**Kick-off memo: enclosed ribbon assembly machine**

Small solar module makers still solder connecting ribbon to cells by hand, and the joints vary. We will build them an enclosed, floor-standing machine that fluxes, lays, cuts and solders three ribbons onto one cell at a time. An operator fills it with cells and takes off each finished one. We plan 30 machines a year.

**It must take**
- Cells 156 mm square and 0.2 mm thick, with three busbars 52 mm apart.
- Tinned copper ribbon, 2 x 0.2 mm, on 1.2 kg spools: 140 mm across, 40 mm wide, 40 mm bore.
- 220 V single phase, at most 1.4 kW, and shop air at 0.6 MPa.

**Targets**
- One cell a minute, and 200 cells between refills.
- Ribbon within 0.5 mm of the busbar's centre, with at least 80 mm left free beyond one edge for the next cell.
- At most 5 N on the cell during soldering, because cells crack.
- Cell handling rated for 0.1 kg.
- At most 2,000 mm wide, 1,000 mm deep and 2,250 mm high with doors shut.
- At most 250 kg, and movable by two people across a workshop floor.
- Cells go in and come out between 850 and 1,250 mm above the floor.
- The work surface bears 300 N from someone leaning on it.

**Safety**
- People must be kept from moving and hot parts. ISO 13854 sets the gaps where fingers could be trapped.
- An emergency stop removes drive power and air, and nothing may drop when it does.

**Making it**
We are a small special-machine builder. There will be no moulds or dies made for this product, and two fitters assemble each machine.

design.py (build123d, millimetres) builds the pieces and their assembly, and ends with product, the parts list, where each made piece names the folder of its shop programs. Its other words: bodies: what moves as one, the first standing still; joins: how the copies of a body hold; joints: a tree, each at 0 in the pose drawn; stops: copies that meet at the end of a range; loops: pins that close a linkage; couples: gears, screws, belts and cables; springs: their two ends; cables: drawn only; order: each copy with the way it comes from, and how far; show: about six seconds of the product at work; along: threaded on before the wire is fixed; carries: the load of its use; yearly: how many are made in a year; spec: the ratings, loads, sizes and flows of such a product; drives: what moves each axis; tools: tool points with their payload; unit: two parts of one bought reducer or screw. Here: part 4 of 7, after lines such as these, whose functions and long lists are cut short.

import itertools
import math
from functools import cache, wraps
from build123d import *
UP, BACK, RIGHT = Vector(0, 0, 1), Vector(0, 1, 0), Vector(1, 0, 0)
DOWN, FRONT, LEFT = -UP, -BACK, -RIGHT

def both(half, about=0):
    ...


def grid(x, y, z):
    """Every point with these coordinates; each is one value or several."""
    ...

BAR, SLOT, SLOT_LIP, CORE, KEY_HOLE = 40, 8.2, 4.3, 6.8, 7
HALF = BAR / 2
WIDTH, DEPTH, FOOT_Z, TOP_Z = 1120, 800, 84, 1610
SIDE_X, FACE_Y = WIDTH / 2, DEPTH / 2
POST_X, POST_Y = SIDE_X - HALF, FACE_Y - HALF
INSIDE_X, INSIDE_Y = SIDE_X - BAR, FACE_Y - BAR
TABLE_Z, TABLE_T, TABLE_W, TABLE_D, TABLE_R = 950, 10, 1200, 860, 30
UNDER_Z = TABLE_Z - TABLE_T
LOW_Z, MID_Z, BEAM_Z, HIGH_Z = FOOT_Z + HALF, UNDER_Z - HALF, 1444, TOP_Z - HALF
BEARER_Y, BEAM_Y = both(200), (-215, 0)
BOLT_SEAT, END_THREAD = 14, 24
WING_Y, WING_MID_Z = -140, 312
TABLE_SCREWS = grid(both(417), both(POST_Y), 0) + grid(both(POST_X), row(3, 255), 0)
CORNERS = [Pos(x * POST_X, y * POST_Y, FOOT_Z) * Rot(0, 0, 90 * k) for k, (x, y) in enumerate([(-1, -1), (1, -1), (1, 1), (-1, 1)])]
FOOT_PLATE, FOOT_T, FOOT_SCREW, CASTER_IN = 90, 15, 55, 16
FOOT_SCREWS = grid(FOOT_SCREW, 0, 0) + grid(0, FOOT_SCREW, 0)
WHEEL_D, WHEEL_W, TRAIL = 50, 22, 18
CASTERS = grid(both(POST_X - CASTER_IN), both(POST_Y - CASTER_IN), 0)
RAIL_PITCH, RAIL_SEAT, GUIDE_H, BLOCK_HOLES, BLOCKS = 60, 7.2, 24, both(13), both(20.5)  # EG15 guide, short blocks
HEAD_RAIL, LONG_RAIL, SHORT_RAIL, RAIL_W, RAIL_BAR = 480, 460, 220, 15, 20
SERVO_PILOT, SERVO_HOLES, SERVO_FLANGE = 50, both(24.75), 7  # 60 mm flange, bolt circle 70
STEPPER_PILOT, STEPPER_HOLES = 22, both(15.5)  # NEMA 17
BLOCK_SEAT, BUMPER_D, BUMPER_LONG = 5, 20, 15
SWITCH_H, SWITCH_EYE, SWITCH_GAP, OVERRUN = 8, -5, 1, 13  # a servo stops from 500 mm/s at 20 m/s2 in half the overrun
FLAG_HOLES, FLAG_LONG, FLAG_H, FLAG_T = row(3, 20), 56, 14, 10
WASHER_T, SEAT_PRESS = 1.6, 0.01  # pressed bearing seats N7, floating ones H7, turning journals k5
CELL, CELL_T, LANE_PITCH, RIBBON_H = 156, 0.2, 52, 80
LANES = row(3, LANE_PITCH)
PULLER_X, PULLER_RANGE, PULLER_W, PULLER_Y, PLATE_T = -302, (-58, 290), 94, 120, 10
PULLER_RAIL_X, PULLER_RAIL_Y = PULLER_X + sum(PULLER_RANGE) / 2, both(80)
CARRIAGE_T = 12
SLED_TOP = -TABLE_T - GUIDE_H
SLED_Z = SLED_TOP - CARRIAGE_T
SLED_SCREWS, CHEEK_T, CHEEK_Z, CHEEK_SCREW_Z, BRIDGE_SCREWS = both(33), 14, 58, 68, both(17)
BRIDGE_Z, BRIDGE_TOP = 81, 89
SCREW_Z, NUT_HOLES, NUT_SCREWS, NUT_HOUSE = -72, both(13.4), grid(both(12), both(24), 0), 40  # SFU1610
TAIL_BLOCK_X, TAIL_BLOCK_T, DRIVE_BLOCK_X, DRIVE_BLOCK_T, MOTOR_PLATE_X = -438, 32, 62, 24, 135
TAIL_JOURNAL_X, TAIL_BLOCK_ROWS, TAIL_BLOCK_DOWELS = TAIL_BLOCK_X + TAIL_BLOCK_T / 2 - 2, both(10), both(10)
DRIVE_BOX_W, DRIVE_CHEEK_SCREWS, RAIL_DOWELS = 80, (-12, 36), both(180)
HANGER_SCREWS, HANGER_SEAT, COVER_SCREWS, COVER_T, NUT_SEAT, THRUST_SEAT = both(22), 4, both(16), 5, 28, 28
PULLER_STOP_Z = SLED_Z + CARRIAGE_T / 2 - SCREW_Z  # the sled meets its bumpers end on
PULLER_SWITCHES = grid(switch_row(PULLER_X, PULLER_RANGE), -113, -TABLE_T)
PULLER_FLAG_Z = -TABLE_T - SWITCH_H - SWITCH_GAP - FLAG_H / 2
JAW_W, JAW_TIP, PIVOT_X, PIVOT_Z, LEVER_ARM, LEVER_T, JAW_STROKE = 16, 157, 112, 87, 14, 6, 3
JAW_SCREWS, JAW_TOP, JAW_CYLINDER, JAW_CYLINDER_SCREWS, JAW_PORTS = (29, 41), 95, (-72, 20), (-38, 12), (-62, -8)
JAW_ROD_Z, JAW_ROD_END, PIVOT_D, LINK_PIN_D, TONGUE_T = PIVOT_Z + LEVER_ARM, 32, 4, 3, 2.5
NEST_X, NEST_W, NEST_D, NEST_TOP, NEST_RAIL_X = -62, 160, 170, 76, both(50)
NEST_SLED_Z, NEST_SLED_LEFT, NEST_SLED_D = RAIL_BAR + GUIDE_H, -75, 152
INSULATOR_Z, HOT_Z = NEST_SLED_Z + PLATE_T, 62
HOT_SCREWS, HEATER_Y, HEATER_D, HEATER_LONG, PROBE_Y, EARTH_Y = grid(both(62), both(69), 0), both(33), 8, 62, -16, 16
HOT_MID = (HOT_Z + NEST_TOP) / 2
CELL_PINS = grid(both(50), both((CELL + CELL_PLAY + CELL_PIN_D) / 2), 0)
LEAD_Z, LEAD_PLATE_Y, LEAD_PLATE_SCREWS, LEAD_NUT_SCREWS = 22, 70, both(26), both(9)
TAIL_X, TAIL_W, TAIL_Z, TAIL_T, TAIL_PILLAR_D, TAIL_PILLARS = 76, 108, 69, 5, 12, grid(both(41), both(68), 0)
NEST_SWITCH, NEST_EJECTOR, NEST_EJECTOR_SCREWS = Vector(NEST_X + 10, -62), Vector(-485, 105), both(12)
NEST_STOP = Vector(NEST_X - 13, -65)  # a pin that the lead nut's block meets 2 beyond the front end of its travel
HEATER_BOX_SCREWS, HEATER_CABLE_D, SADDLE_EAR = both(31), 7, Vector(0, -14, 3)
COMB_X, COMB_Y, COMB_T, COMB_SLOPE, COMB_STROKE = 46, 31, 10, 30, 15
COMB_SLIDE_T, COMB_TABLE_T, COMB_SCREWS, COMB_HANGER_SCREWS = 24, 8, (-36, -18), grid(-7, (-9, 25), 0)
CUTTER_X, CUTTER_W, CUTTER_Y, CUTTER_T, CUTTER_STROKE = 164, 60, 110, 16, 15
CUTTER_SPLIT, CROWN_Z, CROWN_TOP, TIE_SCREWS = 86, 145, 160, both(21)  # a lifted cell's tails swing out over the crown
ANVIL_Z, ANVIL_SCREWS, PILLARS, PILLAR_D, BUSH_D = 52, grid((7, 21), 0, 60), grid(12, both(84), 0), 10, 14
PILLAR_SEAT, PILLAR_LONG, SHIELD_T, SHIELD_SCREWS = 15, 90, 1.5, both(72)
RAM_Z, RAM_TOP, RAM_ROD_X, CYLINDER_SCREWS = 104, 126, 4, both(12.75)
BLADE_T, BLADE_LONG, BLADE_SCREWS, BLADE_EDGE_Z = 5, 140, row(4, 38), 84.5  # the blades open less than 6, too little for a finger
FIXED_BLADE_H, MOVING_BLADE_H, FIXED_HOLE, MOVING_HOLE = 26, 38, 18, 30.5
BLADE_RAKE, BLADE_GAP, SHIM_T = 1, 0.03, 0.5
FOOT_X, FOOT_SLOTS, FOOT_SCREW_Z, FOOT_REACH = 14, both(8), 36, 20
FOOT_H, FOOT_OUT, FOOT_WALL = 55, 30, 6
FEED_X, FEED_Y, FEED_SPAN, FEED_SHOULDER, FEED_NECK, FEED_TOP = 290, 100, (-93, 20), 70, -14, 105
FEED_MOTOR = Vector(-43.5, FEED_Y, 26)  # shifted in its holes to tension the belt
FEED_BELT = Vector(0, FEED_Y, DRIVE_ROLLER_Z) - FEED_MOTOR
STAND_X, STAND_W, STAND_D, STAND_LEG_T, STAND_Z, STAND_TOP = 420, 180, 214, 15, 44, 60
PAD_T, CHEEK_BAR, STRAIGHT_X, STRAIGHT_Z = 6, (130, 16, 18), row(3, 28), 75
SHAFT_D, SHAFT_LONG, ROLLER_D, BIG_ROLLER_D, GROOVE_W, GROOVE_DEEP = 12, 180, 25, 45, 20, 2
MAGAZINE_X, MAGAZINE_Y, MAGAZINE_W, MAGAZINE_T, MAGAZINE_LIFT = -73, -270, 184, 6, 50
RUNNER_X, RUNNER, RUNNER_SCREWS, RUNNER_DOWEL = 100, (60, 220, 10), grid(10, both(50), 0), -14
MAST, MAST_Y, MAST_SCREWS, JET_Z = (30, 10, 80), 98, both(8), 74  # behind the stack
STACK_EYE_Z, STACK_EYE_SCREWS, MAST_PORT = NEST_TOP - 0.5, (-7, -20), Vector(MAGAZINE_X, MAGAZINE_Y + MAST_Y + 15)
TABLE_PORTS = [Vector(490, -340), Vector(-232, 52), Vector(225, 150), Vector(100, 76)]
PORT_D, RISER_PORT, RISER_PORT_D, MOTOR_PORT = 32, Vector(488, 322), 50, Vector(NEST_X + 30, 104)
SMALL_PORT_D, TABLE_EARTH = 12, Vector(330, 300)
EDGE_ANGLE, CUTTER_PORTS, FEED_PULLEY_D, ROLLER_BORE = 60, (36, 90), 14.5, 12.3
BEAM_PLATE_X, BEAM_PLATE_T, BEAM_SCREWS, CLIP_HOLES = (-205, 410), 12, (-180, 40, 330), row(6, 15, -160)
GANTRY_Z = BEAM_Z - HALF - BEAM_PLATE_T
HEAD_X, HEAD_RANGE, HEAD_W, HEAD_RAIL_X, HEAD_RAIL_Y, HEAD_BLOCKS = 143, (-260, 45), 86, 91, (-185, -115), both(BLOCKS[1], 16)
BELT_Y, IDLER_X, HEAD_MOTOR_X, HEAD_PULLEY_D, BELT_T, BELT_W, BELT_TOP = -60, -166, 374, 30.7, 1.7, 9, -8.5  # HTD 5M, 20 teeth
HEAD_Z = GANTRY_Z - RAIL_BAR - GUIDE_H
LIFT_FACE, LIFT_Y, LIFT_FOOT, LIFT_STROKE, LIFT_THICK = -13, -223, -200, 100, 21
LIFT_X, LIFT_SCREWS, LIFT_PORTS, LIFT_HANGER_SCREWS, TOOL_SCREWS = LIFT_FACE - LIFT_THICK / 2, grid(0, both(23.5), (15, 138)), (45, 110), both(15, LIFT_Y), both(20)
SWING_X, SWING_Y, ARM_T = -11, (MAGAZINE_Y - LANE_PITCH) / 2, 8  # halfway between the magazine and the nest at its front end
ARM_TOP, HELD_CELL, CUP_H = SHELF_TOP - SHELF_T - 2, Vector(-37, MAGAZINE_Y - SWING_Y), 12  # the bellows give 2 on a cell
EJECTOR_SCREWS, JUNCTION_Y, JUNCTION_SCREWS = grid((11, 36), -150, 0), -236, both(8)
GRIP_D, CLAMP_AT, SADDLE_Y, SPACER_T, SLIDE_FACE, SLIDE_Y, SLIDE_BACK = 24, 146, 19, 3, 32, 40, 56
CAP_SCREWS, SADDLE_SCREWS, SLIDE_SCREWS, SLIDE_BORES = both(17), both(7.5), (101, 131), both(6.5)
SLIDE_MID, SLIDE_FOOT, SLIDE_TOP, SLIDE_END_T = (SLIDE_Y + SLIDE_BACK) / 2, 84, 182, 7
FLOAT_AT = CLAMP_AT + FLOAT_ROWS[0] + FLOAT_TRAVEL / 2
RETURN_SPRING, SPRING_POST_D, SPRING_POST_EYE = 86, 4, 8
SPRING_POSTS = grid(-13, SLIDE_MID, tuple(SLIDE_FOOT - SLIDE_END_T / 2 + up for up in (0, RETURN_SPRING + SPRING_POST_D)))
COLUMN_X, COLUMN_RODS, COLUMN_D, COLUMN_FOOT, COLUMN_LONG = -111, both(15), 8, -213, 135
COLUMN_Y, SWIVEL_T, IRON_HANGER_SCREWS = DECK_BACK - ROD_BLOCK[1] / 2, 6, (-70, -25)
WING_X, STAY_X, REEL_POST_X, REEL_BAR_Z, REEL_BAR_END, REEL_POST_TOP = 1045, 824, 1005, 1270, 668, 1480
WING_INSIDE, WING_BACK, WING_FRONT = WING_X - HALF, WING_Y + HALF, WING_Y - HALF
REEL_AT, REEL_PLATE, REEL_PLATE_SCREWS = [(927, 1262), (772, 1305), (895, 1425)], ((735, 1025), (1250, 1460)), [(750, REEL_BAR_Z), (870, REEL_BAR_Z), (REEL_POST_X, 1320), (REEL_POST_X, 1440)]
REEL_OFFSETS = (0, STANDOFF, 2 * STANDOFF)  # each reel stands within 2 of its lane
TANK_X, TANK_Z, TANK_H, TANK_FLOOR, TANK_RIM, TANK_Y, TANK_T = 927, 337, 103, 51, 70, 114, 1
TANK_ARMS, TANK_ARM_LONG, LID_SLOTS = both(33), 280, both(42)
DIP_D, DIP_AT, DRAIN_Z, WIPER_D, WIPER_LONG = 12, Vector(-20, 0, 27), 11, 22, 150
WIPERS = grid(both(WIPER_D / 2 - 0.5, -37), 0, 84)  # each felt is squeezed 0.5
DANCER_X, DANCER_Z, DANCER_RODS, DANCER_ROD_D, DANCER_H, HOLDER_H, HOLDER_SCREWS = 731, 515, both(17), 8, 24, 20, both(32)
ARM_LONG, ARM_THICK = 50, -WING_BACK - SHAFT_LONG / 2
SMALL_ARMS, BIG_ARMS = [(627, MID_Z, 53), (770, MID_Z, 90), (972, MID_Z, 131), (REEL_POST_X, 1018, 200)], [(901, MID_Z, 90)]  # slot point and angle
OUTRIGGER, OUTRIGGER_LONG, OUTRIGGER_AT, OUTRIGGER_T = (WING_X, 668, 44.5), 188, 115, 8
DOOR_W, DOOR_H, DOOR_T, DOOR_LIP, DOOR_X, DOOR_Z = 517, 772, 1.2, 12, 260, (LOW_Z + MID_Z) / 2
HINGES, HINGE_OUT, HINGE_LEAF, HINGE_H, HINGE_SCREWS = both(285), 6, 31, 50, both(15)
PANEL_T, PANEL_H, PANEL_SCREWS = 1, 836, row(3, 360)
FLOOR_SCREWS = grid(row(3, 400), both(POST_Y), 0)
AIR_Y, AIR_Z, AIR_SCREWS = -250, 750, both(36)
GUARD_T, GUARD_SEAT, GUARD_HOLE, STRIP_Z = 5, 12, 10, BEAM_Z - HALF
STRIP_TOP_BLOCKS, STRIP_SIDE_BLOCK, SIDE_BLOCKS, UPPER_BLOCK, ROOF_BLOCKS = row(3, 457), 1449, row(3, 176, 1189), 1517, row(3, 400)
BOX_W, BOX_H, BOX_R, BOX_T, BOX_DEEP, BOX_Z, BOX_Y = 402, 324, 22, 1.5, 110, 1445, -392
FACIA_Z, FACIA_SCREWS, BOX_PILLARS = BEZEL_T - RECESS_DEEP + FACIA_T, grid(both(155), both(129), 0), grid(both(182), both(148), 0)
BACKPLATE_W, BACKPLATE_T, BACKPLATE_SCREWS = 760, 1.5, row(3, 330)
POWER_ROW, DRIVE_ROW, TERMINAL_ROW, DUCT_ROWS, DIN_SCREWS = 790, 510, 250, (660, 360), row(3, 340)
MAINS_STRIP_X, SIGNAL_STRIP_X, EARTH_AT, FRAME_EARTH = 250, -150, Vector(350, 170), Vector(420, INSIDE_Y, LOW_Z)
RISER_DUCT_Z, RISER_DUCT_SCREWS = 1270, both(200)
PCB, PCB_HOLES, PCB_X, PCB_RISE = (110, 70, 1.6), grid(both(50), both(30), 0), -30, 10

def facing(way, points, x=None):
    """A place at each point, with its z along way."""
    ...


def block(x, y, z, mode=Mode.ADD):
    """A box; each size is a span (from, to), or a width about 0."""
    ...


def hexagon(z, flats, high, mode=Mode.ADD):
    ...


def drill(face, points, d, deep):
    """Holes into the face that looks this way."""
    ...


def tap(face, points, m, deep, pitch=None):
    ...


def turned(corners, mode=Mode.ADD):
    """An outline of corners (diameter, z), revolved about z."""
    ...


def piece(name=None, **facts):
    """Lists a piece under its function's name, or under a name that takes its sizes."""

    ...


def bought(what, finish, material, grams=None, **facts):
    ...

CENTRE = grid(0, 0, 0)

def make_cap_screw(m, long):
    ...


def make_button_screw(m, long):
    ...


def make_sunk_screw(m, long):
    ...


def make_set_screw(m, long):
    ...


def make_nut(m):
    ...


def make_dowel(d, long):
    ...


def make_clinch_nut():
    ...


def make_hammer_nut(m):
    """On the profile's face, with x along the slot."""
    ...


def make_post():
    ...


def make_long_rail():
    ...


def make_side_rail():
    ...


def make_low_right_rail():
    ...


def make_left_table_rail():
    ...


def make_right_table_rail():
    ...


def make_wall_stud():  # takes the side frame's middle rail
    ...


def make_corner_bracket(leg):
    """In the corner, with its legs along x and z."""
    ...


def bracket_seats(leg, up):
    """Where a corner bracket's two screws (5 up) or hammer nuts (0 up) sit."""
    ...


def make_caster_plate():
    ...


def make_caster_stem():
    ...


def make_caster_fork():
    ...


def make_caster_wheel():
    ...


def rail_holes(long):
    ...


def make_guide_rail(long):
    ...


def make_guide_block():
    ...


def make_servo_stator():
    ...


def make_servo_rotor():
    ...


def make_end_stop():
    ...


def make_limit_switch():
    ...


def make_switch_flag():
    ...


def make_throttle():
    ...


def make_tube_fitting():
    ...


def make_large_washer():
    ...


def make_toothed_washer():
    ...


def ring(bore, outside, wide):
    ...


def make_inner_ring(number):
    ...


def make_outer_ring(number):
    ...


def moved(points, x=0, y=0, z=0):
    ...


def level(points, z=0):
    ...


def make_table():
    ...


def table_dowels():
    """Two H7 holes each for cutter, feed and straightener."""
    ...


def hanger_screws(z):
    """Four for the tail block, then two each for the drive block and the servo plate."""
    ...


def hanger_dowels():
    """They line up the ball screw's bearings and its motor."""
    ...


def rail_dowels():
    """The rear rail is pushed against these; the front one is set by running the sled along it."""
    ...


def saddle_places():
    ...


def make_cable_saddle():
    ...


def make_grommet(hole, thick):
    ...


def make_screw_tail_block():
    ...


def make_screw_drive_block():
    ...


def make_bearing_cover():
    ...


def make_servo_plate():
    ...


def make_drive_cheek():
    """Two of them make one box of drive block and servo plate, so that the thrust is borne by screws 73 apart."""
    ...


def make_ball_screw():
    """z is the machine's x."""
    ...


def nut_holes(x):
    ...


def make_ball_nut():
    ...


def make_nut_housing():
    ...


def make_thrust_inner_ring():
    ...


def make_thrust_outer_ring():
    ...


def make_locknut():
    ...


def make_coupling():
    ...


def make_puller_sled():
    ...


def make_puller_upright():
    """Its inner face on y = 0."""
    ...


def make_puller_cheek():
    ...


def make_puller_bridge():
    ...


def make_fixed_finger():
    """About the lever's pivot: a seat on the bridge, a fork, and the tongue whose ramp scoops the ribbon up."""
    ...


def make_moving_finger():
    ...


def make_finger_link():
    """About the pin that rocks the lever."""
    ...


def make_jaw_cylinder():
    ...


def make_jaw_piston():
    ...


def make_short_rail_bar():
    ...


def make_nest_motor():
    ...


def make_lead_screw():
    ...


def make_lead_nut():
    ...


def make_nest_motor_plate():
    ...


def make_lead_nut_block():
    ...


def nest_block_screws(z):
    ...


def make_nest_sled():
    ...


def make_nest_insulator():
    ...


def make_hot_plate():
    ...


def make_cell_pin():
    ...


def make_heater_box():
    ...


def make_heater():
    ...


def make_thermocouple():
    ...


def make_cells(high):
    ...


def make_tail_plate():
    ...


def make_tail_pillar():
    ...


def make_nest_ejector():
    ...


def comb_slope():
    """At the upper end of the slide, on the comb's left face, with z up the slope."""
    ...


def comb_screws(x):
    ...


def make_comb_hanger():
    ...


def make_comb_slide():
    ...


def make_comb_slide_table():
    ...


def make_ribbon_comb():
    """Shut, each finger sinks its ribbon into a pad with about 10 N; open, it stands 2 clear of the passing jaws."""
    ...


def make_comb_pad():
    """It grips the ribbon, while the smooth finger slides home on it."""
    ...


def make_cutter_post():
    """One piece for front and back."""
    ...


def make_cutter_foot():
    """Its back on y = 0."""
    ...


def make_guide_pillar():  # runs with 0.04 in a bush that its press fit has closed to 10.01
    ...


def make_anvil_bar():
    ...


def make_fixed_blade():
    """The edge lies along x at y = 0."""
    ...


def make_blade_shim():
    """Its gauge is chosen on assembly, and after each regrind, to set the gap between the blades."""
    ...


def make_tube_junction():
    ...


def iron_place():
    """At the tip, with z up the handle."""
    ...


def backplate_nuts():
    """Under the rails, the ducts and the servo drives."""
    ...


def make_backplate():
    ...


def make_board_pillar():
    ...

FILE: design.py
@piece(bought="GLAND M16")
def make_mains_gland():
    with BuildPart() as p:
        turned([(0, -8), (16, -8), (16, 0), (15.2, 0), (15.2, 5.5), (21.2, 5.5), (21.2, 19), (15.2, 25), (0, 25)])
        hexagon(0, 19, 3.5)
        drill(UP, grid(0, 0, 25), 9, 33)
    return p.part


@bought("gland locknut M16 x 1.5", "black plastic", "PA6")
def make_gland_nut():
    with BuildPart() as p:
        hexagon(0, 22, 5)
        tap(DOWN, CENTRE, 16, 5, 1.5)
    return p.part


@bought("ring terminal M5 for the earth wire", "brass", "copper")
def make_earth_lug():
    with BuildPart() as p:
        ring(5.3, 10, 1)
        block((4, 16), 4, (0, 1))
        block((9, 16), 4, (0, 4))
    return p.part


# ---------------------------------------------------------------- putting together

COPIES, BODIES, JOINS, ORDER, BENCHES = {}, {"frame": []}, [], [], {}
AXIAL = "each copy along its own z"


def nearest(point, kinds):
    """The copy of one of these pieces whose box lies nearest to the point."""

    def gap(name):
        box, p = extent(name), (COPIES[name].location.inverse() * Pos(point)).position
        return sum(max(low - v, v - high, 0) ** 2 for low, v, high in zip(box.min, p, box.max))

    return min((name for name in COPIES if name.rpartition("-")[0] in kinds), key=gap)


@cache
def extent(name):
    return COPIES[name].located(Location()).bounding_box()


def fit(part, places, way, on="frame", at=Location(), bench=None, join=None, twist=False, reach=None, **how):
    """Copies of a piece on a body, put in from this way as the next step of the order; with no way, in the step before.
    at: the station that the places are measured from. join: its kind, then the pieces that it may be to.
    bench: name, way in and number of the groups that are built aside. twist: each drops into a slot and takes a quarter turn."""
    stations = at if isinstance(at, list) else [at]
    copies, names = [station * place * part for station in stations for place in places], []
    for copy in copies:
        names.append(f"{part.label}-{sum(name.rpartition('-')[0] == part.label for name in COPIES) + 1}")
        if join:
            JOINS.append([names[-1], nearest(copy.location.position, join[1:]), join[0]])
        COPIES[names[-1]] = copy
        BODIES.setdefault(on if isinstance(on, str) else on[(len(names) - 1) * len(on) // len(copies)], []).append(names[-1])
    title, way_in, count = (*bench, 1)[:3] if bench else (None, None, 1)
    for k in range(count):
        steps, share = ORDER, names[k * len(names) // count : (k + 1) * len(names) // count]
        if bench:
            group = f"{title} {k + 1}" if count > 1 else title
            if group not in BENCHES:
                ORDER.extend([{"group": group, "steps": BENCHES.setdefault(group, [])}, {"put": ["@" + group], **coming(way_in)}])
            steps = BENCHES[group]
        if way is AXIAL:
            seats = {name: Plane(COPIES[name].location) for name in share}
            for _, alike in itertools.groupby(share, lambda name: name if twist else seats[name].z_dir):
                seat = seats[(alike := list(alike))[0]]
                turn = {"turn": {"at": list(seat.origin), "axis": list(seat.z_dir), "angle": 90}} if twist else {}
                steps.append({"put": alike, **turn, **coming(seat.z_dir * (reach or (20 if twist else 60)))})
        elif way is None:
            steps[-1]["put"].extend(share)
        else:
            steps.append({"put": share, **(how or (coming(way) if steps else {}))})
    return copies


def coming(way):
    """One straight move, or several from the piece's place outward."""
    if isinstance(way, list):
        return {"path": [list(move) for move in way]}
    return {"from": list(way.normalized()), "travel": round(way.length) if way.length > 1.5 else 60}


def fasten(part, face, points, on="frame", x=None, way=AXIAL, **how):
    """Screws, nuts and fittings that go straight into the face that looks this way."""
    return fit(part, facing(face, points, x), way, on, **how)


def twist_in(part, face, points, along, **how):
    """Hammer nuts and panel blocks, in a slot that runs along this way."""
    return fit(part, facing(face, points, along), AXIAL, twist=True, **how)


def at(x, y, z):
    return [Pos(p) for p in grid(x, y, z)]


def numbered(name, count):
    return [f"{name} {k + 1}" for k in range(count)]


HERE = [Location()]


def joint(name, kind, on, point, axis, span=None, **how):
    """A joint that moves the body of its own name."""
    return {"name": name, "type": kind, "on": on, "moves": name, "at": list(point), "axis": list(axis), **({"range": list(span)} if span else {}), **how}


BARS = ("Post", "Long rail", "Side rail", "Beam rail", "Wing rail", "Tank rail", "Wing post", "Reel stay", "Reel post", "Reel bar")
STUD_CORNERS = facing(UP, grid(POST_X, WING_Y + HALF, LOW_Z + HALF), BACK) + facing(DOWN, grid(POST_X, WING_Y + HALF, MID_Z - HALF), BACK)
LONG_ENDS = facing(UP, grid(0, 0, INSIDE_X + SLOT_LIP)) + facing(DOWN, grid(0, 0, -INSIDE_X - SLOT_LIP))
SIDE_ENDS = facing(UP, grid(0, 0, INSIDE_Y + SLOT_LIP)) + facing(DOWN, grid(0, 0, -INSIDE_Y - SLOT_LIP))


def long_rails(y, z):
    return facing(RIGHT, grid(0, y, z), UP)


def side_rails(z):
    """Left and right, each with its x outward."""
    return facing(BACK, grid(-POST_X, 0, z), LEFT) + facing(BACK, grid(POST_X, 0, z), RIGHT)


# Rails come down the posts' slots with their end screws started
LOW_LONG, LOW_LEFT, LOW_RIGHT = ("low rail", UP * 1600, 2), ("low left rail", UP * 1600), ("low right rail", UP * 1600)
MID_LONG, BEARERS = ("table rail", UP * 800, 2), ("table bearers", UP * 800)
BEAMS, TOP_LONG, TOP_SIDE = ("overhead beams", UP * 300), ("top rail", UP * 100, 2), ("top side rail", UP * 100, 2)
TABLE = Pos(0, 0, TABLE_Z)

PULLER, NEST, TAIL, CUTTER, FEED, STAND = (Pos(x, 0, TABLE_Z) for x in (PULLER_X, NEST_X, TAIL_X, CUTTER_X, FEED_X, STAND_X))
MAGAZINE, SCREW_LINE = Pos(MAGAZINE_X, MAGAZINE_Y, TABLE_Z), Pos(0, 0, TABLE_Z + SCREW_Z)
TURNED_ROUND = [Location(), Rot(0, 0, 180)]
UPRIGHTS = [PULLER * turn * Pos(0, -PULLER_Y, 0) for turn in TURNED_ROUND]
JAWS = [PULLER * Pos(0, y, 0) for y in LANES]
CUTTER_FEET = [CUTTER * Pos(FOOT_X, 0, 0) * turn * Pos(0, CUTTER_Y + CUTTER_T, 0) for turn in TURNED_ROUND]
RUNNERS = [MAGAZINE * turn * Pos(RUNNER_X, 0, 0) for turn in TURNED_ROUND]
ROLLER_BARS = [STAND * turn * Pos(0, -(SHAFT_LONG + CHEEK_BAR[1]) / 2, STRAIGHT_Z) for turn in TURNED_ROUND]
DRIVE_FACE, SERVO_FACE, PULLEY_Y = DRIVE_BLOCK_X + DRIVE_BLOCK_T / 2, MOTOR_PLATE_X + CARRIAGE_T / 2, FEED_Y + PLATE_T + 1
BELT_GUARD = FEED * Plane(FEED_MOTOR + BACK * PLATE_T, FEED_BELT, BACK).location
TABLE_UNIT, NEST_UNIT, CUTTER_UNIT, CROWN_UNIT = ("table", UP * 850), ("hot plate", UP * 150), ("cutter", UP * 200), ("cutter crown", UP * 200)
FEED_UNIT, STRAIGHT_UNIT, MAGAZINE_UNIT, MAST_UNIT = ("feed", UP * 200), ("straightener", UP * 100), ("magazine", UP * 100), ("mast", UP * 100)


def outward(x, half, z):
    """Seats on two faces that look away from y = 0."""
    return facing(FRONT, grid(x, -half, z)) + facing(BACK, grid(x, half, z))


SLED_UNIT, LEAD_UNIT, BRIDGE_UNIT = ("ball screw", DOWN * 150), ("nest drive", UP * 100), ("grippers", UP * 100)
COMB, HEATER_BOX, MAST_FOOT = Pos(COMB_X, 0, TABLE_Z), NEST * Pos(NEST_SLED_LEFT, 0, NEST_SLED_Z + PLATE_T / 2), MAGAZINE * Pos(0, MAST_Y, 0)
COMB_AXIS, COMB_HANGER, STACK_EYE = COMB * comb_slope(), COMB * Pos(-COMB_SLIDE_T, 0, 0), MAST_FOOT * Pos(MAST[0] / 2, 0, STACK_EYE_Z)
COMB_THROTTLES = [COMB_AXIS * seat for seat in facing(DOWN, grid(-(COMB_SLIDE_T + COMB_TABLE_T) / 2, SLIDE_BORES, -44), RIGHT)]
CUTTER_THROTTLES = [CUTTER * seat for seat in facing(RIGHT, moved(grid(17.5, 0, CUTTER_PORTS), RAM_ROD_X, 0, CROWN_TOP), FRONT)]
JET_THROTTLE = [MAST_FOOT * seat for seat in facing(BACK, grid(0, MAST[1] / 2, JET_Z), DOWN)]
NEST_SLED_UNIT, TAIL_UNIT = ("nest sled", UP * 100), ("tail plate", [FRONT * 9, UP * 60])


def spot(station, x=0, y=0, z=0):
    return (station * Pos(x, y, z)).position


GANTRY, HEAD, IRON_AXIS = Pos(0, 0, GANTRY_Z), Pos(HEAD_X, 0, HEAD_Z), iron_place()
LIFT, SWING, COLUMN = HEAD * Pos(LIFT_X, LIFT_Y, LIFT_FOOT), HEAD * Pos(SWING_X, SWING_Y, 0), HEAD * Pos(COLUMN_X, COLUMN_Y, 0)
HEAD_MOTOR = facing(DOWN, grid(HEAD_MOTOR_X, BELT_Y, BEAM_PLATE_T), LEFT)
CARRIAGE_UNIT, IRON_UNIT = ("carriage", DOWN * 80), ("iron slide", LEFT * 100)
SWING_UNIT = ("swing", [DOWN * 5, LEFT * 100])
PICK_X, LOAD_X = MAGAZINE_X - (HEAD_X + SWING_X + HELD_CELL.X), NEST_X - (HEAD_X + SWING_X - HELD_CELL.X)
IRON_THROTTLES = [IRON_AXIS * seat for seat in facing(UP, grid(SLIDE_BORES, SLIDE_MID, SLIDE_TOP), BACK)]
FLOAT = IRON_AXIS * Plane((0, SLIDE_FACE, FLOAT_AT), UP, FRONT).location
SPRING_ENDS = [post + LEFT * SPRING_POST_EYE + way * SPRING_POST_D / 2 for post, way in zip(SPRING_POSTS, (UP, DOWN))]
SMALL_CORNERS = [
    *facing(DOWN, grid(WING_INSIDE, WING_Y, (MID_Z - HALF, WING_MID_Z - HALF)) + grid(REEL_POST_X - HALF, WING_Y, REEL_BAR_Z - HALF), LEFT),
    *facing(UP, grid(WING_INSIDE, WING_Y, (LOW_Z + HALF, WING_MID_Z + HALF)) + grid(REEL_POST_X - HALF, WING_Y, UNDER_Z), LEFT),
    *facing(DOWN, grid(STAY_X + HALF, WING_Y, REEL_BAR_Z - HALF), RIGHT),
    *facing(UP, grid((STAY_X + HALF, REEL_POST_X + HALF), WING_Y, UNDER_Z), RIGHT),
]
BIG_CORNER = facing(UP, grid(STAY_X - HALF, WING_Y, UNDER_Z), LEFT)


def behind_wing(x, z, angle=0):
    """On the back of the side frame, with z to the front."""
    return Plane((x, WING_BACK, z), RIGHT, FRONT).location * Rot(0, 0, angle)


def shaft_ends(half):
    return facing(UP, grid(0, 0, half)) + facing(DOWN, grid(0, 0, -half))


ARMS = [behind_wing(*arm) for arm in SMALL_ARMS + BIG_ARMS]
ARM_SHAFTS = [arm * Pos(ARM_LONG, 0, WING_BACK) for arm in ARMS]
OUTER_SHAFT, DANCER_SHAFT = behind_wing(*OUTRIGGER) * Pos(OUTRIGGER_AT, 0, WING_BACK), behind_wing(DANCER_X, DANCER_Z) * Pos(0, 0, WING_BACK)
GUIDE_ROLLERS = numbered("guide roller", len(ARMS) + 1)
SPINDLES = facing(BACK, [Vector(x, WING_BACK + PLATE_T + y, z) for (x, z), y in zip(REEL_AT, REEL_OFFSETS)], RIGHT)
TANK, DANCER, HOLDER = Pos(TANK_X, 0, TANK_Z), Pos(DANCER_X, WING_Y, DANCER_Z), Pos(DANCER_X, WING_Y, MID_Z - HALF)
TANK_ARM_PLACES = facing(BACK, moved(grid(TANK_ARMS, WING_BACK + TANK_ARM_LONG / 2, WING_MID_Z), TANK_X), RIGHT)
WING_MIDDLE, TANK_FEET = (WING_INSIDE + SIDE_X) / 2, moved(grid(TANK_ARMS, 0, WING_MID_Z + HALF), TANK_X)
TANK_UNIT, LID_UNIT, TANK_ARM_UNIT = ("flux tank", [UP * 50, BACK * 320]), ("tank lid", UP), ("tank arm", RIGHT * 160, 2)
DIP_SHAFT, *WIPER_SHAFTS = (TANK * place for place in facing(BACK, [DIP_AT, *WIPERS]))
DIP_UNIT, WIPER_UNIT, WEIGHT_UNIT = ("dip roller", UP * 130), ("wiper", UP * 60, 2), ("dancer roller", BACK * 200)
DANCER_UNIT, ARM_UNIT, OUTER_UNIT, REEL_UNIT = ("dancer", RIGHT * 360), ("roller arm", BACK, len(ARMS)), ("outrigger", BACK), ("reel spindles", BACK)
DANCER_RANGE = (0, MID_Z - HALF - HOLDER_H - DANCER_H / 2 - DANCER_Z)
DOORS = [Plane((side * DOOR_X, -FACE_Y, DOOR_Z), RIGHT * side, FRONT).location for side in both(1)]
HINGE_PLACES = [door * Pos(INSIDE_X - DOOR_X, y, 0) for door in DOORS for y in HINGES]
DOOR_EARTHS = [hinge * seat for hinge in HINGE_PLACES[1:3] for seat in facing(DOWN, grid(-HALF, HINGE_SCREWS[0], -DOOR_T - 2), LEFT)]  # on a clinch nut of each lower hinge
DOOR_BODIES, DOOR_UNIT, RIGHT_WALL_UNIT = ["left door", "right door"], ("door", FRONT * 100, 2), ("right wall", RIGHT)
REAR_WALL_UNIT = ("rear wall", BACK)
REAR_WALL, GUARD_X = Plane((0, FACE_Y, DOOR_Z), RIGHT, FRONT).location, POST_X + GUARD_SEAT
WALL_SEATS = [seat for face in (LEFT, RIGHT) for seat in facing(face, moved(grid(face.X * SIDE_X, both(POST_Y), PANEL_SCREWS), z=DOOR_Z), UP)]
EARTHED_SEATS = WALL_SEATS[::3]
WALL_SEATS += facing(BACK, moved(grid(both(POST_X), FACE_Y, PANEL_SCREWS), z=DOOR_Z), UP) + facing(DOWN, level(FLOOR_SCREWS, FOOT_Z), RIGHT)
REAR_GUARD_SEATS = facing(BACK, grid(both(POST_X), FACE_Y, (*SIDE_BLOCKS[::2], UPPER_BLOCK)), UP)


def blocks(face, points, panel):
    """Panel blocks on a profile's face, with the panel on this side of them."""
    return facing(face, points, panel.cross(face))


GUARD_BLOCKS = blocks(DOWN, grid(STRIP_TOP_BLOCKS, -POST_Y, HIGH_Z - HALF), FRONT)
for side in (LEFT, RIGHT):
    GUARD_BLOCKS += blocks(-side, grid(side.X * INSIDE_X, -POST_Y, STRIP_SIDE_BLOCK), FRONT) + blocks(DOWN, grid(side.X * POST_X, 0, STRIP_Z), side)
for end in (FRONT, BACK):
    GUARD_BLOCKS += blocks(-end, grid(ROOF_BLOCKS, end.Y * INSIDE_Y, HIGH_Z), UP)
    GUARD_BLOCKS += [place for side in (LEFT, RIGHT) for place in blocks(-end, grid(side.X * POST_X, end.Y * INSIDE_Y, (*SIDE_BLOCKS, UPPER_BLOCK)), side)]
BOX = Plane((SIDE_X + BOX_W / 2, BOX_Y, BOX_Z), RIGHT, FRONT).location
FACIA, BOARD = BOX * Pos(0, 0, FACIA_Z), Plane((0, INSIDE_Y - BACKPLATE_T, 0), RIGHT, FRONT).location
TOWER_FOOT, AIR_SET = Pos(-POST_X, -POST_Y, TOP_Z), Pos(SIDE_X + PANEL_T, AIR_Y, AIR_Z)
VALVE_BOARD = BOARD * Pos(PCB_X, DRIVE_ROW, PCB_RISE)
RISER_DUCT = Plane((INSIDE_X, POST_Y, RISER_DUCT_Z), UP, LEFT).location
BEZEL_UNIT, BACKPLATE_UNIT, FACIA_UNIT = ("bezel", FRONT * 150), ("backplate", [FRONT * 20, UP * 900]), ("facia", FRONT * 100)
ON_RAIL = ("snap", "Top-hat rail 720", "Top-hat rail 340")

if __name__ == "__main__":
    assembly = Compound(children=[
        # Set screws, studs, castor stems and all screws of motors and moving bodies go in with medium threadlocker
        # Base frame
        *fit(make_post(), at(both(POST_X), both(POST_Y), (FOOT_Z + TOP_Z) / 2), UP),  # Post
        *fit(make_long_rail(), long_rails(both(POST_Y), LOW_Z), UP, bench=LOW_LONG),  # Long rail
        *fit(make_button_screw(8, 20), LONG_ENDS, AXIAL, at=long_rails(both(POST_Y), LOW_Z), bench=LOW_LONG),  # Button screw M8x20
        *fit(make_side_rail(), side_rails(LOW_Z)[:1], UP, bench=LOW_LEFT),  # Side rail
        *fit(make_button_screw(8, 20), SIDE_ENDS, AXIAL, at=side_rails(LOW_Z)[0], bench=LOW_LEFT),  # Button screw M8x20
        *fit(make_low_right_rail(), side_rails(LOW_Z)[1:], UP, bench=LOW_RIGHT),  # Low right rail
        *fit(make_button_screw(8, 20), SIDE_ENDS, AXIAL, at=side_rails(LOW_Z)[1], bench=LOW_RIGHT),  # Button screw M8x20
        *fit(make_wall_stud(), at(POST_X, WING_Y, (MID_Z + LOW_Z) / 2), UP),  # Wall stud
        *fit(make_long_rail(), long_rails(both(POST_Y), MID_Z), UP, bench=MID_LONG),  # Long rail
        *fit(make_button_screw(8, 20), LONG_ENDS, AXIAL, at=long_rails(both(POST_Y), MID_Z), bench=MID_LONG),  # Button screw M8x20
        *fit(make_left_table_rail(), side_rails(MID_Z)[:1], UP, bench=BEARERS),  # Left table rail
        *fit(make_long_rail(), long_rails(BEARER_Y, MID_Z), RIGHT, bench=BEARERS),  # Long rail
        *fit(make_right_table_rail(), side_rails(MID_Z)[1:], RIGHT, bench=BEARERS),  # Right table rail
        *fit(make_cap_screw(8, 45), facing(RIGHT, grid(HALF - BOLT_SEAT, 0, BEARER_Y)), AXIAL, at=side_rails(MID_Z), bench=BEARERS),  # Cap screw M8x45
        *fit(make_button_screw(8, 20), SIDE_ENDS, AXIAL, at=side_rails(MID_Z), bench=BEARERS),  # Button screw M8x20
        *fit(make_hammer_nut(6), bracket_seats(38, 0), AXIAL, at=STUD_CORNERS, twist=True),  # Hammer nut M6
        *fit(make_corner_bracket(38), STUD_CORNERS, RIGHT),  # Corner bracket 38
        *fit(make_cap_screw(6, 16), bracket_seats(38, 5), AXIAL, at=STUD_CORNERS),  # Cap screw M6x16
        *fit(make_hammer_nut(6), facing(DOWN, FOOT_SCREWS[:1], RIGHT) + facing(DOWN, FOOT_SCREWS[1:], BACK), AXIAL, at=CORNERS, twist=True),  # Hammer nut M6
        *fit(make_caster_plate(), CORNERS, DOWN),  # Caster plate
        *fasten(make_sunk_screw(8, 30), DOWN, grid(0, 0, -FOOT_T), at=CORNERS),  # Sunk screw M8x30
        *fasten(make_sunk_screw(6, 25), DOWN, [s + DOWN * FOOT_T for s in FOOT_SCREWS], at=CORNERS),  # Sunk screw M6x25
        *fit(make_caster_stem(), [Pos(c) for c in CASTERS], DOWN),  # Caster stem
        *fit(make_caster_fork(), [Pos(c) for c in CASTERS], None, numbered("caster", 4)),  # Caster fork
        *fit(make_caster_wheel(), [Pos(c + (0, -TRAIL, WHEEL_D / 2)) for c in CASTERS], None, numbered("wheel", 4)),  # Caster wheel
        # Backplate
        *twist_in(make_hammer_nut(6), FRONT, grid(BACKPLATE_SCREWS, INSIDE_Y, (LOW_Z, MID_Z)), RIGHT),  # Hammer nut M6
        *fit(make_backplate(), at(0, DOOR_Z, 0), FRONT, at=BOARD, bench=BACKPLATE_UNIT),  # Backplate
        *fasten(make_clinch_nut(), DOWN, level([*itertools.chain(*backplate_nuts()), EARTH_AT], -BACKPLATE_T), at=BOARD, bench=BACKPLATE_UNIT, join=("press", "Backplate")),  # Clinch nut M5
        *fasten(make_board_pillar(), UP, level(PCB_HOLES, -PCB_RISE), at=VALVE_BOARD, bench=BACKPLATE_UNIT),  # Board pillar
        *fasten(make_nut(3), DOWN, level(PCB_HOLES, -PCB_RISE - BACKPLATE_T), at=VALVE_BOARD, bench=BACKPLATE_UNIT),  # Nut M3
        *fasten(make_button_screw(6, 12), UP, grid(BACKPLATE_SCREWS, (LOW_Z, MID_Z), 0), at=BOARD),  # Button screw M6x12
        # The frame's earth; the nut's serrations bite through the anodising
        *twist_in(make_hammer_nut(5), FRONT, [FRAME_EARTH], RIGHT),  # Hammer nut M5
        *fasten(make_large_washer(), FRONT, [FRAME_EARTH]),  # Large washer
        *fasten(make_earth_lug(), FRONT, [FRAME_EARTH + FRONT * WASHER_T], x=UP),  # Earth lug
        *fasten(make_toothed_washer(), FRONT, [FRAME_EARTH + FRONT * (WASHER_T + 1)]),  # Toothed washer
        *fasten(make_button_screw(5, 12), FRONT, [FRAME_EARTH + FRONT * (WASHER_T + 1.6)]),  # Button screw M5x12
        # Table, with the puller's drive built under it
        *twist_in(make_hammer_nut(6), UP, level(TABLE_SCREWS[:4], UNDER_Z), RIGHT),  # Hammer nut M6
        *twist_in(make_hammer_nut(6), UP, level(TABLE_SCREWS[4:], UNDER_Z), BACK),  # Hammer nut M6
        *fit(make_table(), [TABLE], UP, bench=TABLE_UNIT),  # Table
        *fit(make_dowel(6, 16), [Pos(d + DOWN * 17) for d in hanger_dowels()], DOWN, at=TABLE, bench=TABLE_UNIT, join=("press", "Table")),  # Dowel 6x16
        *fit(make_dowel(6, 12), [Pos(d + DOWN * 13.5) for d in rail_dowels()], DOWN, at=TABLE, bench=TABLE_UNIT, join=("press", "Table")),  # Dowel 6x12
        *fit(make_cable_saddle(), saddle_places(), AXIAL, at=TABLE, bench=TABLE_UNIT),  # Cable saddle
        *fasten(make_button_screw(4, 10), UP, [SADDLE_EAR], at=[TABLE * place for place in saddle_places()], bench=TABLE_UNIT),  # Button screw M4x10
        *fasten(make_guide_rail(LONG_RAIL), DOWN, grid(PULLER_RAIL_X, PULLER_RAIL_Y, UNDER_Z), x=RIGHT, bench=TABLE_UNIT),  # Guide rail 460
        *fasten(make_cap_screw(4, 16), DOWN, moved(grid(rail_holes(LONG_RAIL), PULLER_RAIL_Y, UNDER_Z - RAIL_SEAT), PULLER_RAIL_X), bench=TABLE_UNIT),  # Cap screw M4x16
        *fasten(make_guide_block(), DOWN, grid(BLOCKS, PULLER_RAIL_Y, -TABLE_T), "puller", RIGHT, LEFT * 180, at=PULLER, bench=TABLE_UNIT),  # Guide block
        *fasten(make_limit_switch(), DOWN, PULLER_SWITCHES, x=RIGHT, at=TABLE, bench=TABLE_UNIT),  # Limit switch
        *fasten(make_sunk_screw(3, 14), DOWN, moved(PULLER_SWITCHES, z=-SWITCH_H), at=TABLE, bench=TABLE_UNIT),  # Sunk screw M3x14
        *fit(make_puller_sled(), at(0, 0, SLED_Z), DOWN, "puller", PULLER, SLED_UNIT),  # Puller sled
        *fit(make_nut_housing(), at(0, 0, SCREW_Z), DOWN, "puller", PULLER, SLED_UNIT),  # Nut housing
        *fasten(make_cap_screw(5, 16), UP, level(NUT_SCREWS, SLED_TOP - 5.5), "puller", at=PULLER, bench=SLED_UNIT),  # Cap screw M5x16
        *fit(make_tube_junction(), at(-PULLER_W / 2, PULLER_RAIL_Y[0], SLED_Z + CARRIAGE_T / 2), LEFT, "puller", PULLER, SLED_UNIT),  # Tube junction
        *fasten(make_cap_screw(4, 20), LEFT, moved(grid(-PULLER_W / 2 - 12, JUNCTION_SCREWS, SLED_Z + CARRIAGE_T / 2), y=PULLER_RAIL_Y[0]), "puller", at=PULLER, bench=SLED_UNIT),  # Cap screw M4x20
        *fit(make_ball_screw(), facing(RIGHT, CENTRE), RIGHT * 220, "puller screw", SCREW_LINE, SLED_UNIT),  # Ball screw
        *fit(make_ball_nut(), at(NUT_HOUSE / 2, 0, SCREW_Z), None, "puller", PULLER, SLED_UNIT),  # Ball nut
        *fasten(make_cap_screw(5, 20), RIGHT, moved(nut_holes(NUT_HOUSE / 2 + 10), z=SCREW_Z), "puller", at=PULLER, bench=SLED_UNIT),  # Cap screw M5x20
        *fit(make_inner_ring(6000), facing(LEFT, grid(TAIL_JOURNAL_X, 0, 0)), LEFT, "puller screw", SCREW_LINE, SLED_UNIT, ("press", "Ball screw")),  # Inner ring 6000
        *fit(make_outer_ring(6000), facing(LEFT, grid(TAIL_JOURNAL_X, 0, 0)), None, "frame", SCREW_LINE, SLED_UNIT),  # Outer ring 6000
        *fit(make_screw_tail_block(), at(TAIL_BLOCK_X, 0, 0), LEFT, "frame", SCREW_LINE, SLED_UNIT),  # Screw tail block
        *fasten(make_end_stop(), RIGHT, grid(TAIL_BLOCK_X + TAIL_BLOCK_T / 2, 0, PULLER_STOP_Z), at=SCREW_LINE, bench=SLED_UNIT, reach=25),  # End stop
        *fit(make_screw_drive_block(), at(DRIVE_BLOCK_X, 0, 0), RIGHT * 80, "frame", SCREW_LINE, SLED_UNIT),  # Screw drive block
        *fasten(make_end_stop(), LEFT, grid(DRIVE_BLOCK_X - DRIVE_BLOCK_T / 2, 0, PULLER_STOP_Z), at=SCREW_LINE, bench=SLED_UNIT, reach=25),  # End stop
        *fit(make_thrust_inner_ring(), facing(LEFT, grid(DRIVE_FACE - 8, 0, 0)), RIGHT, "puller screw", SCREW_LINE, SLED_UNIT),  # Thrust inner ring
        *fit(make_thrust_outer_ring(), facing(LEFT, grid(DRIVE_FACE - 8, 0, 0)), None, "frame", SCREW_LINE, SLED_UNIT),  # Thrust outer ring
        *fit(make_thrust_inner_ring(), facing(LEFT, grid(DRIVE_FACE, 0, 0)), RIGHT, "puller screw", SCREW_LINE, SLED_UNIT),  # Thrust inner ring
        *fit(make_thrust_outer_ring(), facing(LEFT, grid(DRIVE_FACE, 0, 0)), None, "frame", SCREW_LINE, SLED_UNIT),  # Thrust outer ring
        *fasten(make_bearing_cover(), RIGHT, grid(DRIVE_FACE, 0, 0), x=BACK, at=SCREW_LINE, bench=SLED_UNIT),  # Bearing cover
        *fasten(make_cap_screw(4, 12), RIGHT, grid(DRIVE_FACE + COVER_T, COVER_SCREWS, COVER_SCREWS), at=SCREW_LINE, bench=SLED_UNIT),  # Cap screw M4x12
        *fasten(make_locknut(), RIGHT, grid(DRIVE_FACE, 0, 0), "puller screw", at=SCREW_LINE, bench=SLED_UNIT),  # Locknut
        *fasten(make_coupling(), RIGHT, grid(DRIVE_FACE + 16, 0, 0), "puller screw", at=SCREW_LINE, bench=SLED_UNIT, join=("clamp", "Ball screw")),  # Coupling
        *fasten(make_sunk_screw(6, 20), UP, TABLE_SCREWS, at=TABLE),  # Sunk screw M6x20
        *fasten(make_button_screw(6, 20), UP, hanger_screws(-HANGER_SEAT)[:-2], at=TABLE),  # Button screw M6x20
        *fasten(make_cap_screw(4, 10), DOWN, grid(BLOCKS, BLOCK_HOLES, SLED_TOP - BLOCK_SEAT), "puller", at=[PULLER * Pos(0, y, 0) for y in PULLER_RAIL_Y]),  # Cap screw M4x10
        *fit(make_servo_plate(), at(MOTOR_PLATE_X, 0, 0), DOWN * 100, at=SCREW_LINE),  # Servo plate
        *fasten(make_button_screw(6, 20), UP, hanger_screws(-HANGER_SEAT)[-2:], at=TABLE),  # Button screw M6x20
        *fit(make_drive_cheek(), at(0, both((DRIVE_BOX_W + PLATE_T) / 2), 0), DOWN * 100, at=SCREW_LINE),  # Drive cheek
        *fit(make_cap_screw(5, 20), outward((DRIVE_BLOCK_X, MOTOR_PLATE_X), DRIVE_BOX_W / 2 + PLATE_T, DRIVE_CHEEK_SCREWS), AXIAL, at=SCREW_LINE),  # Cap screw M5x20
        *fit(make_servo_stator(), facing(LEFT, grid(SERVO_FACE, 0, 0), UP), RIGHT, at=SCREW_LINE),  # Servo stator
        *fit(make_servo_rotor(), facing(LEFT, grid(SERVO_FACE, 0, 0), UP), None, "puller screw", SCREW_LINE, join=("clamp", "Coupling")),  # Servo rotor
        *fasten(make_cap_screw(5, 16), RIGHT, grid(SERVO_FACE + SERVO_FLANGE, SERVO_HOLES, SERVO_HOLES), way=RIGHT * 160, at=SCREW_LINE),  # Cap screw M5x16
        *fit(make_dowel(6, 16), [Pos(d + DOWN * 9) for d in table_dowels()], UP, at=TABLE, join=("press", "Table")),  # Dowel 6x16
        *fit(make_grommet(32, 10), [Pos(port) for port in TABLE_PORTS], UP, at=TABLE, join=("snap", "Table")),  # Grommet 32x10
        *fit(make_grommet(50, 10), [Pos(RISER_PORT)], UP, at=TABLE, join=("snap", "Table")),  # Grommet 50x10
        *fit(make_grommet(12, 10), [Pos(MOTOR_PORT), Pos(MAST_PORT)], UP, at=TABLE, join=("snap", "Table")),  # Grommet 12x10
        *fasten(make_toothed_washer(), DOWN, level([TABLE_EARTH], UNDER_Z)),  # Toothed washer
        *fasten(make_earth_lug(), DOWN, level([TABLE_EARTH], UNDER_Z - 0.6), x=RIGHT),  # Earth lug
        *fasten(make_button_screw(5, 10), DOWN, level([TABLE_EARTH], UNDER_Z - 1.6)),  # Button screw M5x10
        # Heated nest, ribbon hold-down and tail plate
        *fit(make_nest_ejector(), [Pos(NEST_EJECTOR + UP * UNDER_Z)], DOWN),  # Nest ejector
        *fasten(make_cap_screw(3, 16), DOWN, moved(grid(0, NEST_EJECTOR_SCREWS, UNDER_Z - 10), *NEST_EJECTOR)),  # Cap screw M3x16
        *fasten(make_limit_switch(), UP, [NEST_SWITCH], x=FRONT, at=TABLE),  # Limit switch
        *fasten(make_sunk_screw(3, 14), UP, level([NEST_SWITCH], SWITCH_H), at=TABLE),  # Sunk screw M3x14
        *fasten(make_dowel(6, 24), UP, level([NEST_STOP], UNDER_Z), join=("press", "Table")),  # Dowel 6x24
        *fasten(make_short_rail_bar(), UP, grid(NEST_RAIL_X, 0, 0), x=BACK, at=NEST),  # Short rail bar
        *fasten(make_guide_rail(220), UP, grid(NEST_RAIL_X, 0, RAIL_BAR), x=BACK, at=NEST),  # Guide rail 220
        *fasten(make_cap_screw(4, 35), UP, grid(NEST_RAIL_X, rail_holes(SHORT_RAIL), RAIL_BAR + RAIL_SEAT), at=NEST),  # Cap screw M4x35
        *fasten(make_guide_block(), UP, grid(NEST_RAIL_X, BLOCKS, RAIL_BAR), "nest", BACK, FRONT * 170, at=NEST),  # Guide block
        *fit(make_nest_motor_plate(), at(0, LEAD_PLATE_Y, LEAD_Z), UP, at=NEST, bench=LEAD_UNIT),  # Nest motor plate
        *fit(make_nest_motor(), facing(FRONT, grid(0, LEAD_PLATE_Y + CARRIAGE_T / 2, LEAD_Z), RIGHT), BACK * 170, at=NEST, bench=LEAD_UNIT),  # Nest motor
        *fit(make_lead_screw(), facing(FRONT, grid(0, LEAD_PLATE_Y + CARRIAGE_T / 2, LEAD_Z)), None, "nest screw", NEST, LEAD_UNIT),  # Lead screw
        *fasten(make_cap_screw(3, 16), FRONT, moved(grid(STEPPER_HOLES, LEAD_PLATE_Y - CARRIAGE_T / 2, STEPPER_HOLES), z=LEAD_Z), at=NEST, bench=LEAD_UNIT),  # Cap screw M3x16
        *fit(make_lead_nut_block(), at(0, 0, LEAD_Z), FRONT * 100, "nest", NEST, LEAD_UNIT),  # Lead nut block
        *fit(make_lead_nut(), facing(FRONT, grid(0, -8, LEAD_Z), RIGHT), FRONT * 100, "nest", NEST, LEAD_UNIT),  # Lead nut
        *fasten(make_cap_screw(3, 10), FRONT, grid(LEAD_NUT_SCREWS, -11.5, LEAD_Z), "nest", at=NEST, bench=LEAD_UNIT),  # Cap screw M3x10
        *fasten(make_cap_screw(4, 30), UP, grid(LEAD_PLATE_SCREWS, LEAD_PLATE_Y, LEAD_Z), at=NEST),  # Cap screw M4x30
        *fit(make_nest_sled(), at(0, 0, NEST_SLED_Z), UP, "nest", NEST, NEST_SLED_UNIT),  # Nest sled
        *fit(make_heater_box(), [HEATER_BOX], LEFT, "nest", bench=NEST_SLED_UNIT),  # Heater box
        *fasten(make_cap_screw(4, 12), LEFT, grid(-4, HEATER_BOX_SCREWS, 0), "nest", at=HEATER_BOX, bench=NEST_SLED_UNIT),  # Cap screw M4x12
        *fit(make_comb_hanger(), [COMB_HANGER], DOWN, "nest", bench=NEST_SLED_UNIT),  # Comb hanger
        *fasten(make_cap_screw(4, 12), UP, level(COMB_HANGER_SCREWS, NEST_SLED_Z + BLOCK_SEAT), "nest", at=COMB_HANGER, bench=NEST_SLED_UNIT),  # Cap screw M4x12
        *fit(make_comb_slide(), [COMB_AXIS], DOWN, "nest", bench=NEST_SLED_UNIT),  # Comb slide
        *fit(make_comb_slide_table(), [COMB_AXIS], None, "comb", bench=NEST_SLED_UNIT),  # Comb slide table
        *fasten(make_button_screw(4, 20), LEFT, comb_screws(-CARRIAGE_T), "nest", at=COMB_HANGER, bench=NEST_SLED_UNIT),  # Button screw M4x20
        *fit(make_throttle(), COMB_THROTTLES, AXIAL, "nest", bench=NEST_SLED_UNIT),  # Throttle
        *fit(make_ribbon_comb(), [COMB], UP, "comb", bench=NEST_SLED_UNIT),  # Ribbon comb
        *fasten(make_cap_screw(3, 12), RIGHT, comb_screws(COMB_T - 3.5), "comb", at=COMB, bench=NEST_SLED_UNIT),  # Cap screw M3x12
        *fasten(make_cap_screw(4, 10), UP, level(nest_block_screws(0) + grid(LEAD_NUT_SCREWS, 0, 0), NEST_SLED_Z + BLOCK_SEAT), "nest", at=NEST),  # Cap screw M4x10
        *fit(make_nest_insulator(), at(0, 0, INSULATOR_Z), UP, "nest", NEST),  # Nest insulator
        *fit(make_hot_plate(), at(0, 0, HOT_MID), UP, "nest", NEST, NEST_UNIT),  # Hot plate

        *fasten(make_cell_pin(), UP, level(CELL_PINS, NEST_TOP), "nest", at=NEST, bench=NEST_UNIT, join=("press", "Hot plate")),  # Cell pin
        *fit(make_heater(), facing(LEFT, grid(-NEST_W / 2, HEATER_Y, HOT_MID)), LEFT * 80, "nest", NEST, NEST_UNIT),  # Heater
        *fasten(make_set_screw(3, 3), DOWN, grid(30 - NEST_W / 2, HEATER_Y, HOT_Z + 0.02), "nest", at=NEST, bench=NEST_UNIT),  # Set screw M3x3
        *fasten(make_thermocouple(), LEFT, grid(-NEST_W / 2, PROBE_Y, HOT_MID), "nest", at=NEST, bench=NEST_UNIT),  # Thermocouple
        *fasten(make_toothed_washer(), LEFT, grid(-NEST_W / 2, EARTH_Y, HOT_MID), "nest", at=NEST, bench=NEST_UNIT),  # Toothed washer
        *fasten(make_earth_lug(), LEFT, grid(-NEST_W / 2 - 0.6, EARTH_Y, HOT_MID), "nest", x=DOWN, at=NEST, bench=NEST_UNIT),  # Earth lug
        *fasten(make_button_screw(5, 10), LEFT, grid(-NEST_W / 2 - 1.6, EARTH_Y, HOT_MID), "nest", at=NEST, bench=NEST_UNIT),  # Button screw M5x10
        *fasten(make_tube_fitting(), LEFT, grid(-NEST_W / 2, 0, HOT_MID), "nest", at=NEST, bench=NEST_UNIT),  # Tube fitting
        *fasten(make_cap_screw(4, 25), UP, level(HOT_SCREWS, NEST_TOP - 5), "nest", at=NEST),  # Cap screw M4x25
        *fit(make_cells(0.2), at(0, 0, NEST_TOP), UP, "nest", NEST, join=("rests", "Hot plate")),  # Cells 0.2
        *fasten(make_tail_pillar(), UP, level(TAIL_PILLARS, INSULATOR_Z), "nest", at=TAIL),  # Tail pillar
        *fit(make_tail_plate(), at(0, 0, TAIL_Z), UP, "nest", TAIL, TAIL_UNIT),  # Tail plate
        *fit(make_comb_pad(), at(COMB_T / 2, LANES, TAIL_Z + TAIL_T), UP, "nest", COMB, TAIL_UNIT, ("glue", "Tail plate")),  # Comb pad
        *fasten(make_sunk_screw(5, 30), UP, level(TAIL_PILLARS, TAIL_Z + TAIL_T), "nest", at=TAIL),  # Sunk screw M5x30
        # Puller head
        *fit(make_puller_upright(), UPRIGHTS, UP * 160, "puller"),  # Puller upright
        *fasten(make_cap_screw(5, 16), FRONT, grid(SLED_SCREWS, 5.5 - PLATE_T, SLED_Z + CARRIAGE_T / 2), "puller", at=UPRIGHTS, reach=30),  # Cap screw M5x16
        *fit(make_switch_flag(), facing(BACK, grid(0, 0, PULLER_FLAG_Z), RIGHT), [RIGHT * 90, DOWN * 60], "puller", UPRIGHTS[0]),  # Switch flag
        *fasten(make_cap_screw(4, 12), FRONT, grid(FLAG_HOLES[::2], 4.5 - PLATE_T, PULLER_FLAG_Z), "puller", at=UPRIGHTS[0], reach=30),  # Cap screw M4x12
        *fit(make_puller_cheek(), at(0, 0, CHEEK_SCREW_Z), UP, "puller", UPRIGHTS),  # Puller cheek
        *fasten(make_dowel(6, 16), FRONT, grid(0, 7, CHEEK_SCREW_Z), "puller", at=UPRIGHTS, join=("press", "Puller upright")),  # Dowel 6x16
        *fasten(make_cap_screw(5, 16), FRONT, grid(SLED_SCREWS, 5.5 - PLATE_T, CHEEK_SCREW_Z), "puller", at=UPRIGHTS),  # Cap screw M5x16
        *fit(make_puller_bridge(), at(0, 0, BRIDGE_Z), UP, "puller", PULLER, BRIDGE_UNIT),  # Puller bridge
        *fit(make_fixed_finger(), at(PIVOT_X, 0, PIVOT_Z), UP, "puller", JAWS, BRIDGE_UNIT),  # Fixed finger
        *fasten(make_sunk_screw(4, 14), UP, grid(JAW_SCREWS, 0, JAW_TOP), "puller", at=JAWS, bench=BRIDGE_UNIT),  # Sunk screw M4x14
        *fit(make_jaw_cylinder(), at(0, 0, JAW_ROD_Z), UP, "puller", JAWS, BRIDGE_UNIT),  # Jaw cylinder
        *fit(make_jaw_piston(), at(0, 0, JAW_ROD_Z), None, numbered("jaw", 3), JAWS, BRIDGE_UNIT),  # Jaw piston
        *fasten(make_sunk_screw(4, 14), DOWN, grid(JAW_CYLINDER_SCREWS, 0, BRIDGE_Z), "puller", at=JAWS, bench=BRIDGE_UNIT),  # Sunk screw M4x14
        *fasten(make_throttle(), UP, grid(JAW_PORTS, 0, JAW_ROD_Z + 11), "puller", x=LEFT, at=JAWS, bench=BRIDGE_UNIT),  # Throttle
        *fit(make_finger_link(), at(PIVOT_X, 0, JAW_ROD_Z), RIGHT, numbered("jaw", 3), JAWS, BRIDGE_UNIT),  # Finger link
        *fit(make_moving_finger(), facing(FRONT, grid(PIVOT_X, 0, PIVOT_Z), RIGHT), UP, numbered("finger", 3), JAWS, BRIDGE_UNIT),  # Moving finger
        *fit(make_dowel(4, 16), facing(FRONT, grid(PIVOT_X, JAW_W / 2, PIVOT_Z)), [FRONT * 20, UP * 40], "puller", JAWS, BRIDGE_UNIT, ("press", "Fixed finger")),  # Dowel 4x16
        *fit(make_dowel(3, 14), facing(FRONT, grid(PIVOT_X, 7, JAW_ROD_Z)), [FRONT * 20, UP * 40], numbered("jaw", 3), JAWS, BRIDGE_UNIT, ("press", "Finger link")),  # Dowel 3x14
        *fasten(make_cap_screw(5, 16), UP, grid(BRIDGE_SCREWS, both(PULLER_Y - CHEEK_T / 2), BRIDGE_TOP), "puller", at=PULLER),  # Cap screw M5x16
        # Cutter
        *fit(make_anvil_bar(), HERE, UP, at=CUTTER, bench=CUTTER_UNIT),  # Anvil bar
        *fit(make_guide_pillar(), [Pos(p) for p in level(PILLARS, RIBBON_H - PILLAR_SEAT)], UP, at=CUTTER, bench=CUTTER_UNIT, join=("press", "Anvil bar")),  # Guide pillar
        *fasten(make_blade_shim(), LEFT, grid(0, 0, RIBBON_H), x=FRONT, at=CUTTER, bench=CUTTER_UNIT),  # Blade shim
        *fasten(make_fixed_blade(), LEFT, grid(-SHIM_T, 0, RIBBON_H), x=FRONT, at=CUTTER, bench=CUTTER_UNIT),  # Fixed blade
        *fasten(make_button_screw(4, 12), LEFT, grid(BLADE_GAP - BLADE_T, BLADE_SCREWS, RIBBON_H - FIXED_HOLE), at=CUTTER, bench=CUTTER_UNIT),  # Button screw M4x12
        *fit(make_cutter_post(), at(0, both(CUTTER_Y + CUTTER_T / 2), 0), DOWN * 100, at=CUTTER, bench=CUTTER_UNIT),  # Cutter post
        *fit(make_cap_screw(5, 25), [seat for s in ANVIL_SCREWS for seat in outward(s.X, CUTTER_Y + CUTTER_T, s.Z)], AXIAL, at=CUTTER, bench=CUTTER_UNIT),  # Cap screw M5x25
        *fit(make_cutter_foot(), CUTTER_FEET, RIGHT),  # Cutter foot
        *fasten(make_cap_screw(5, 16), BACK, grid(FOOT_SLOTS, FOOT_WALL, FOOT_SCREW_Z), at=CUTTER_FEET),  # Cap screw M5x16
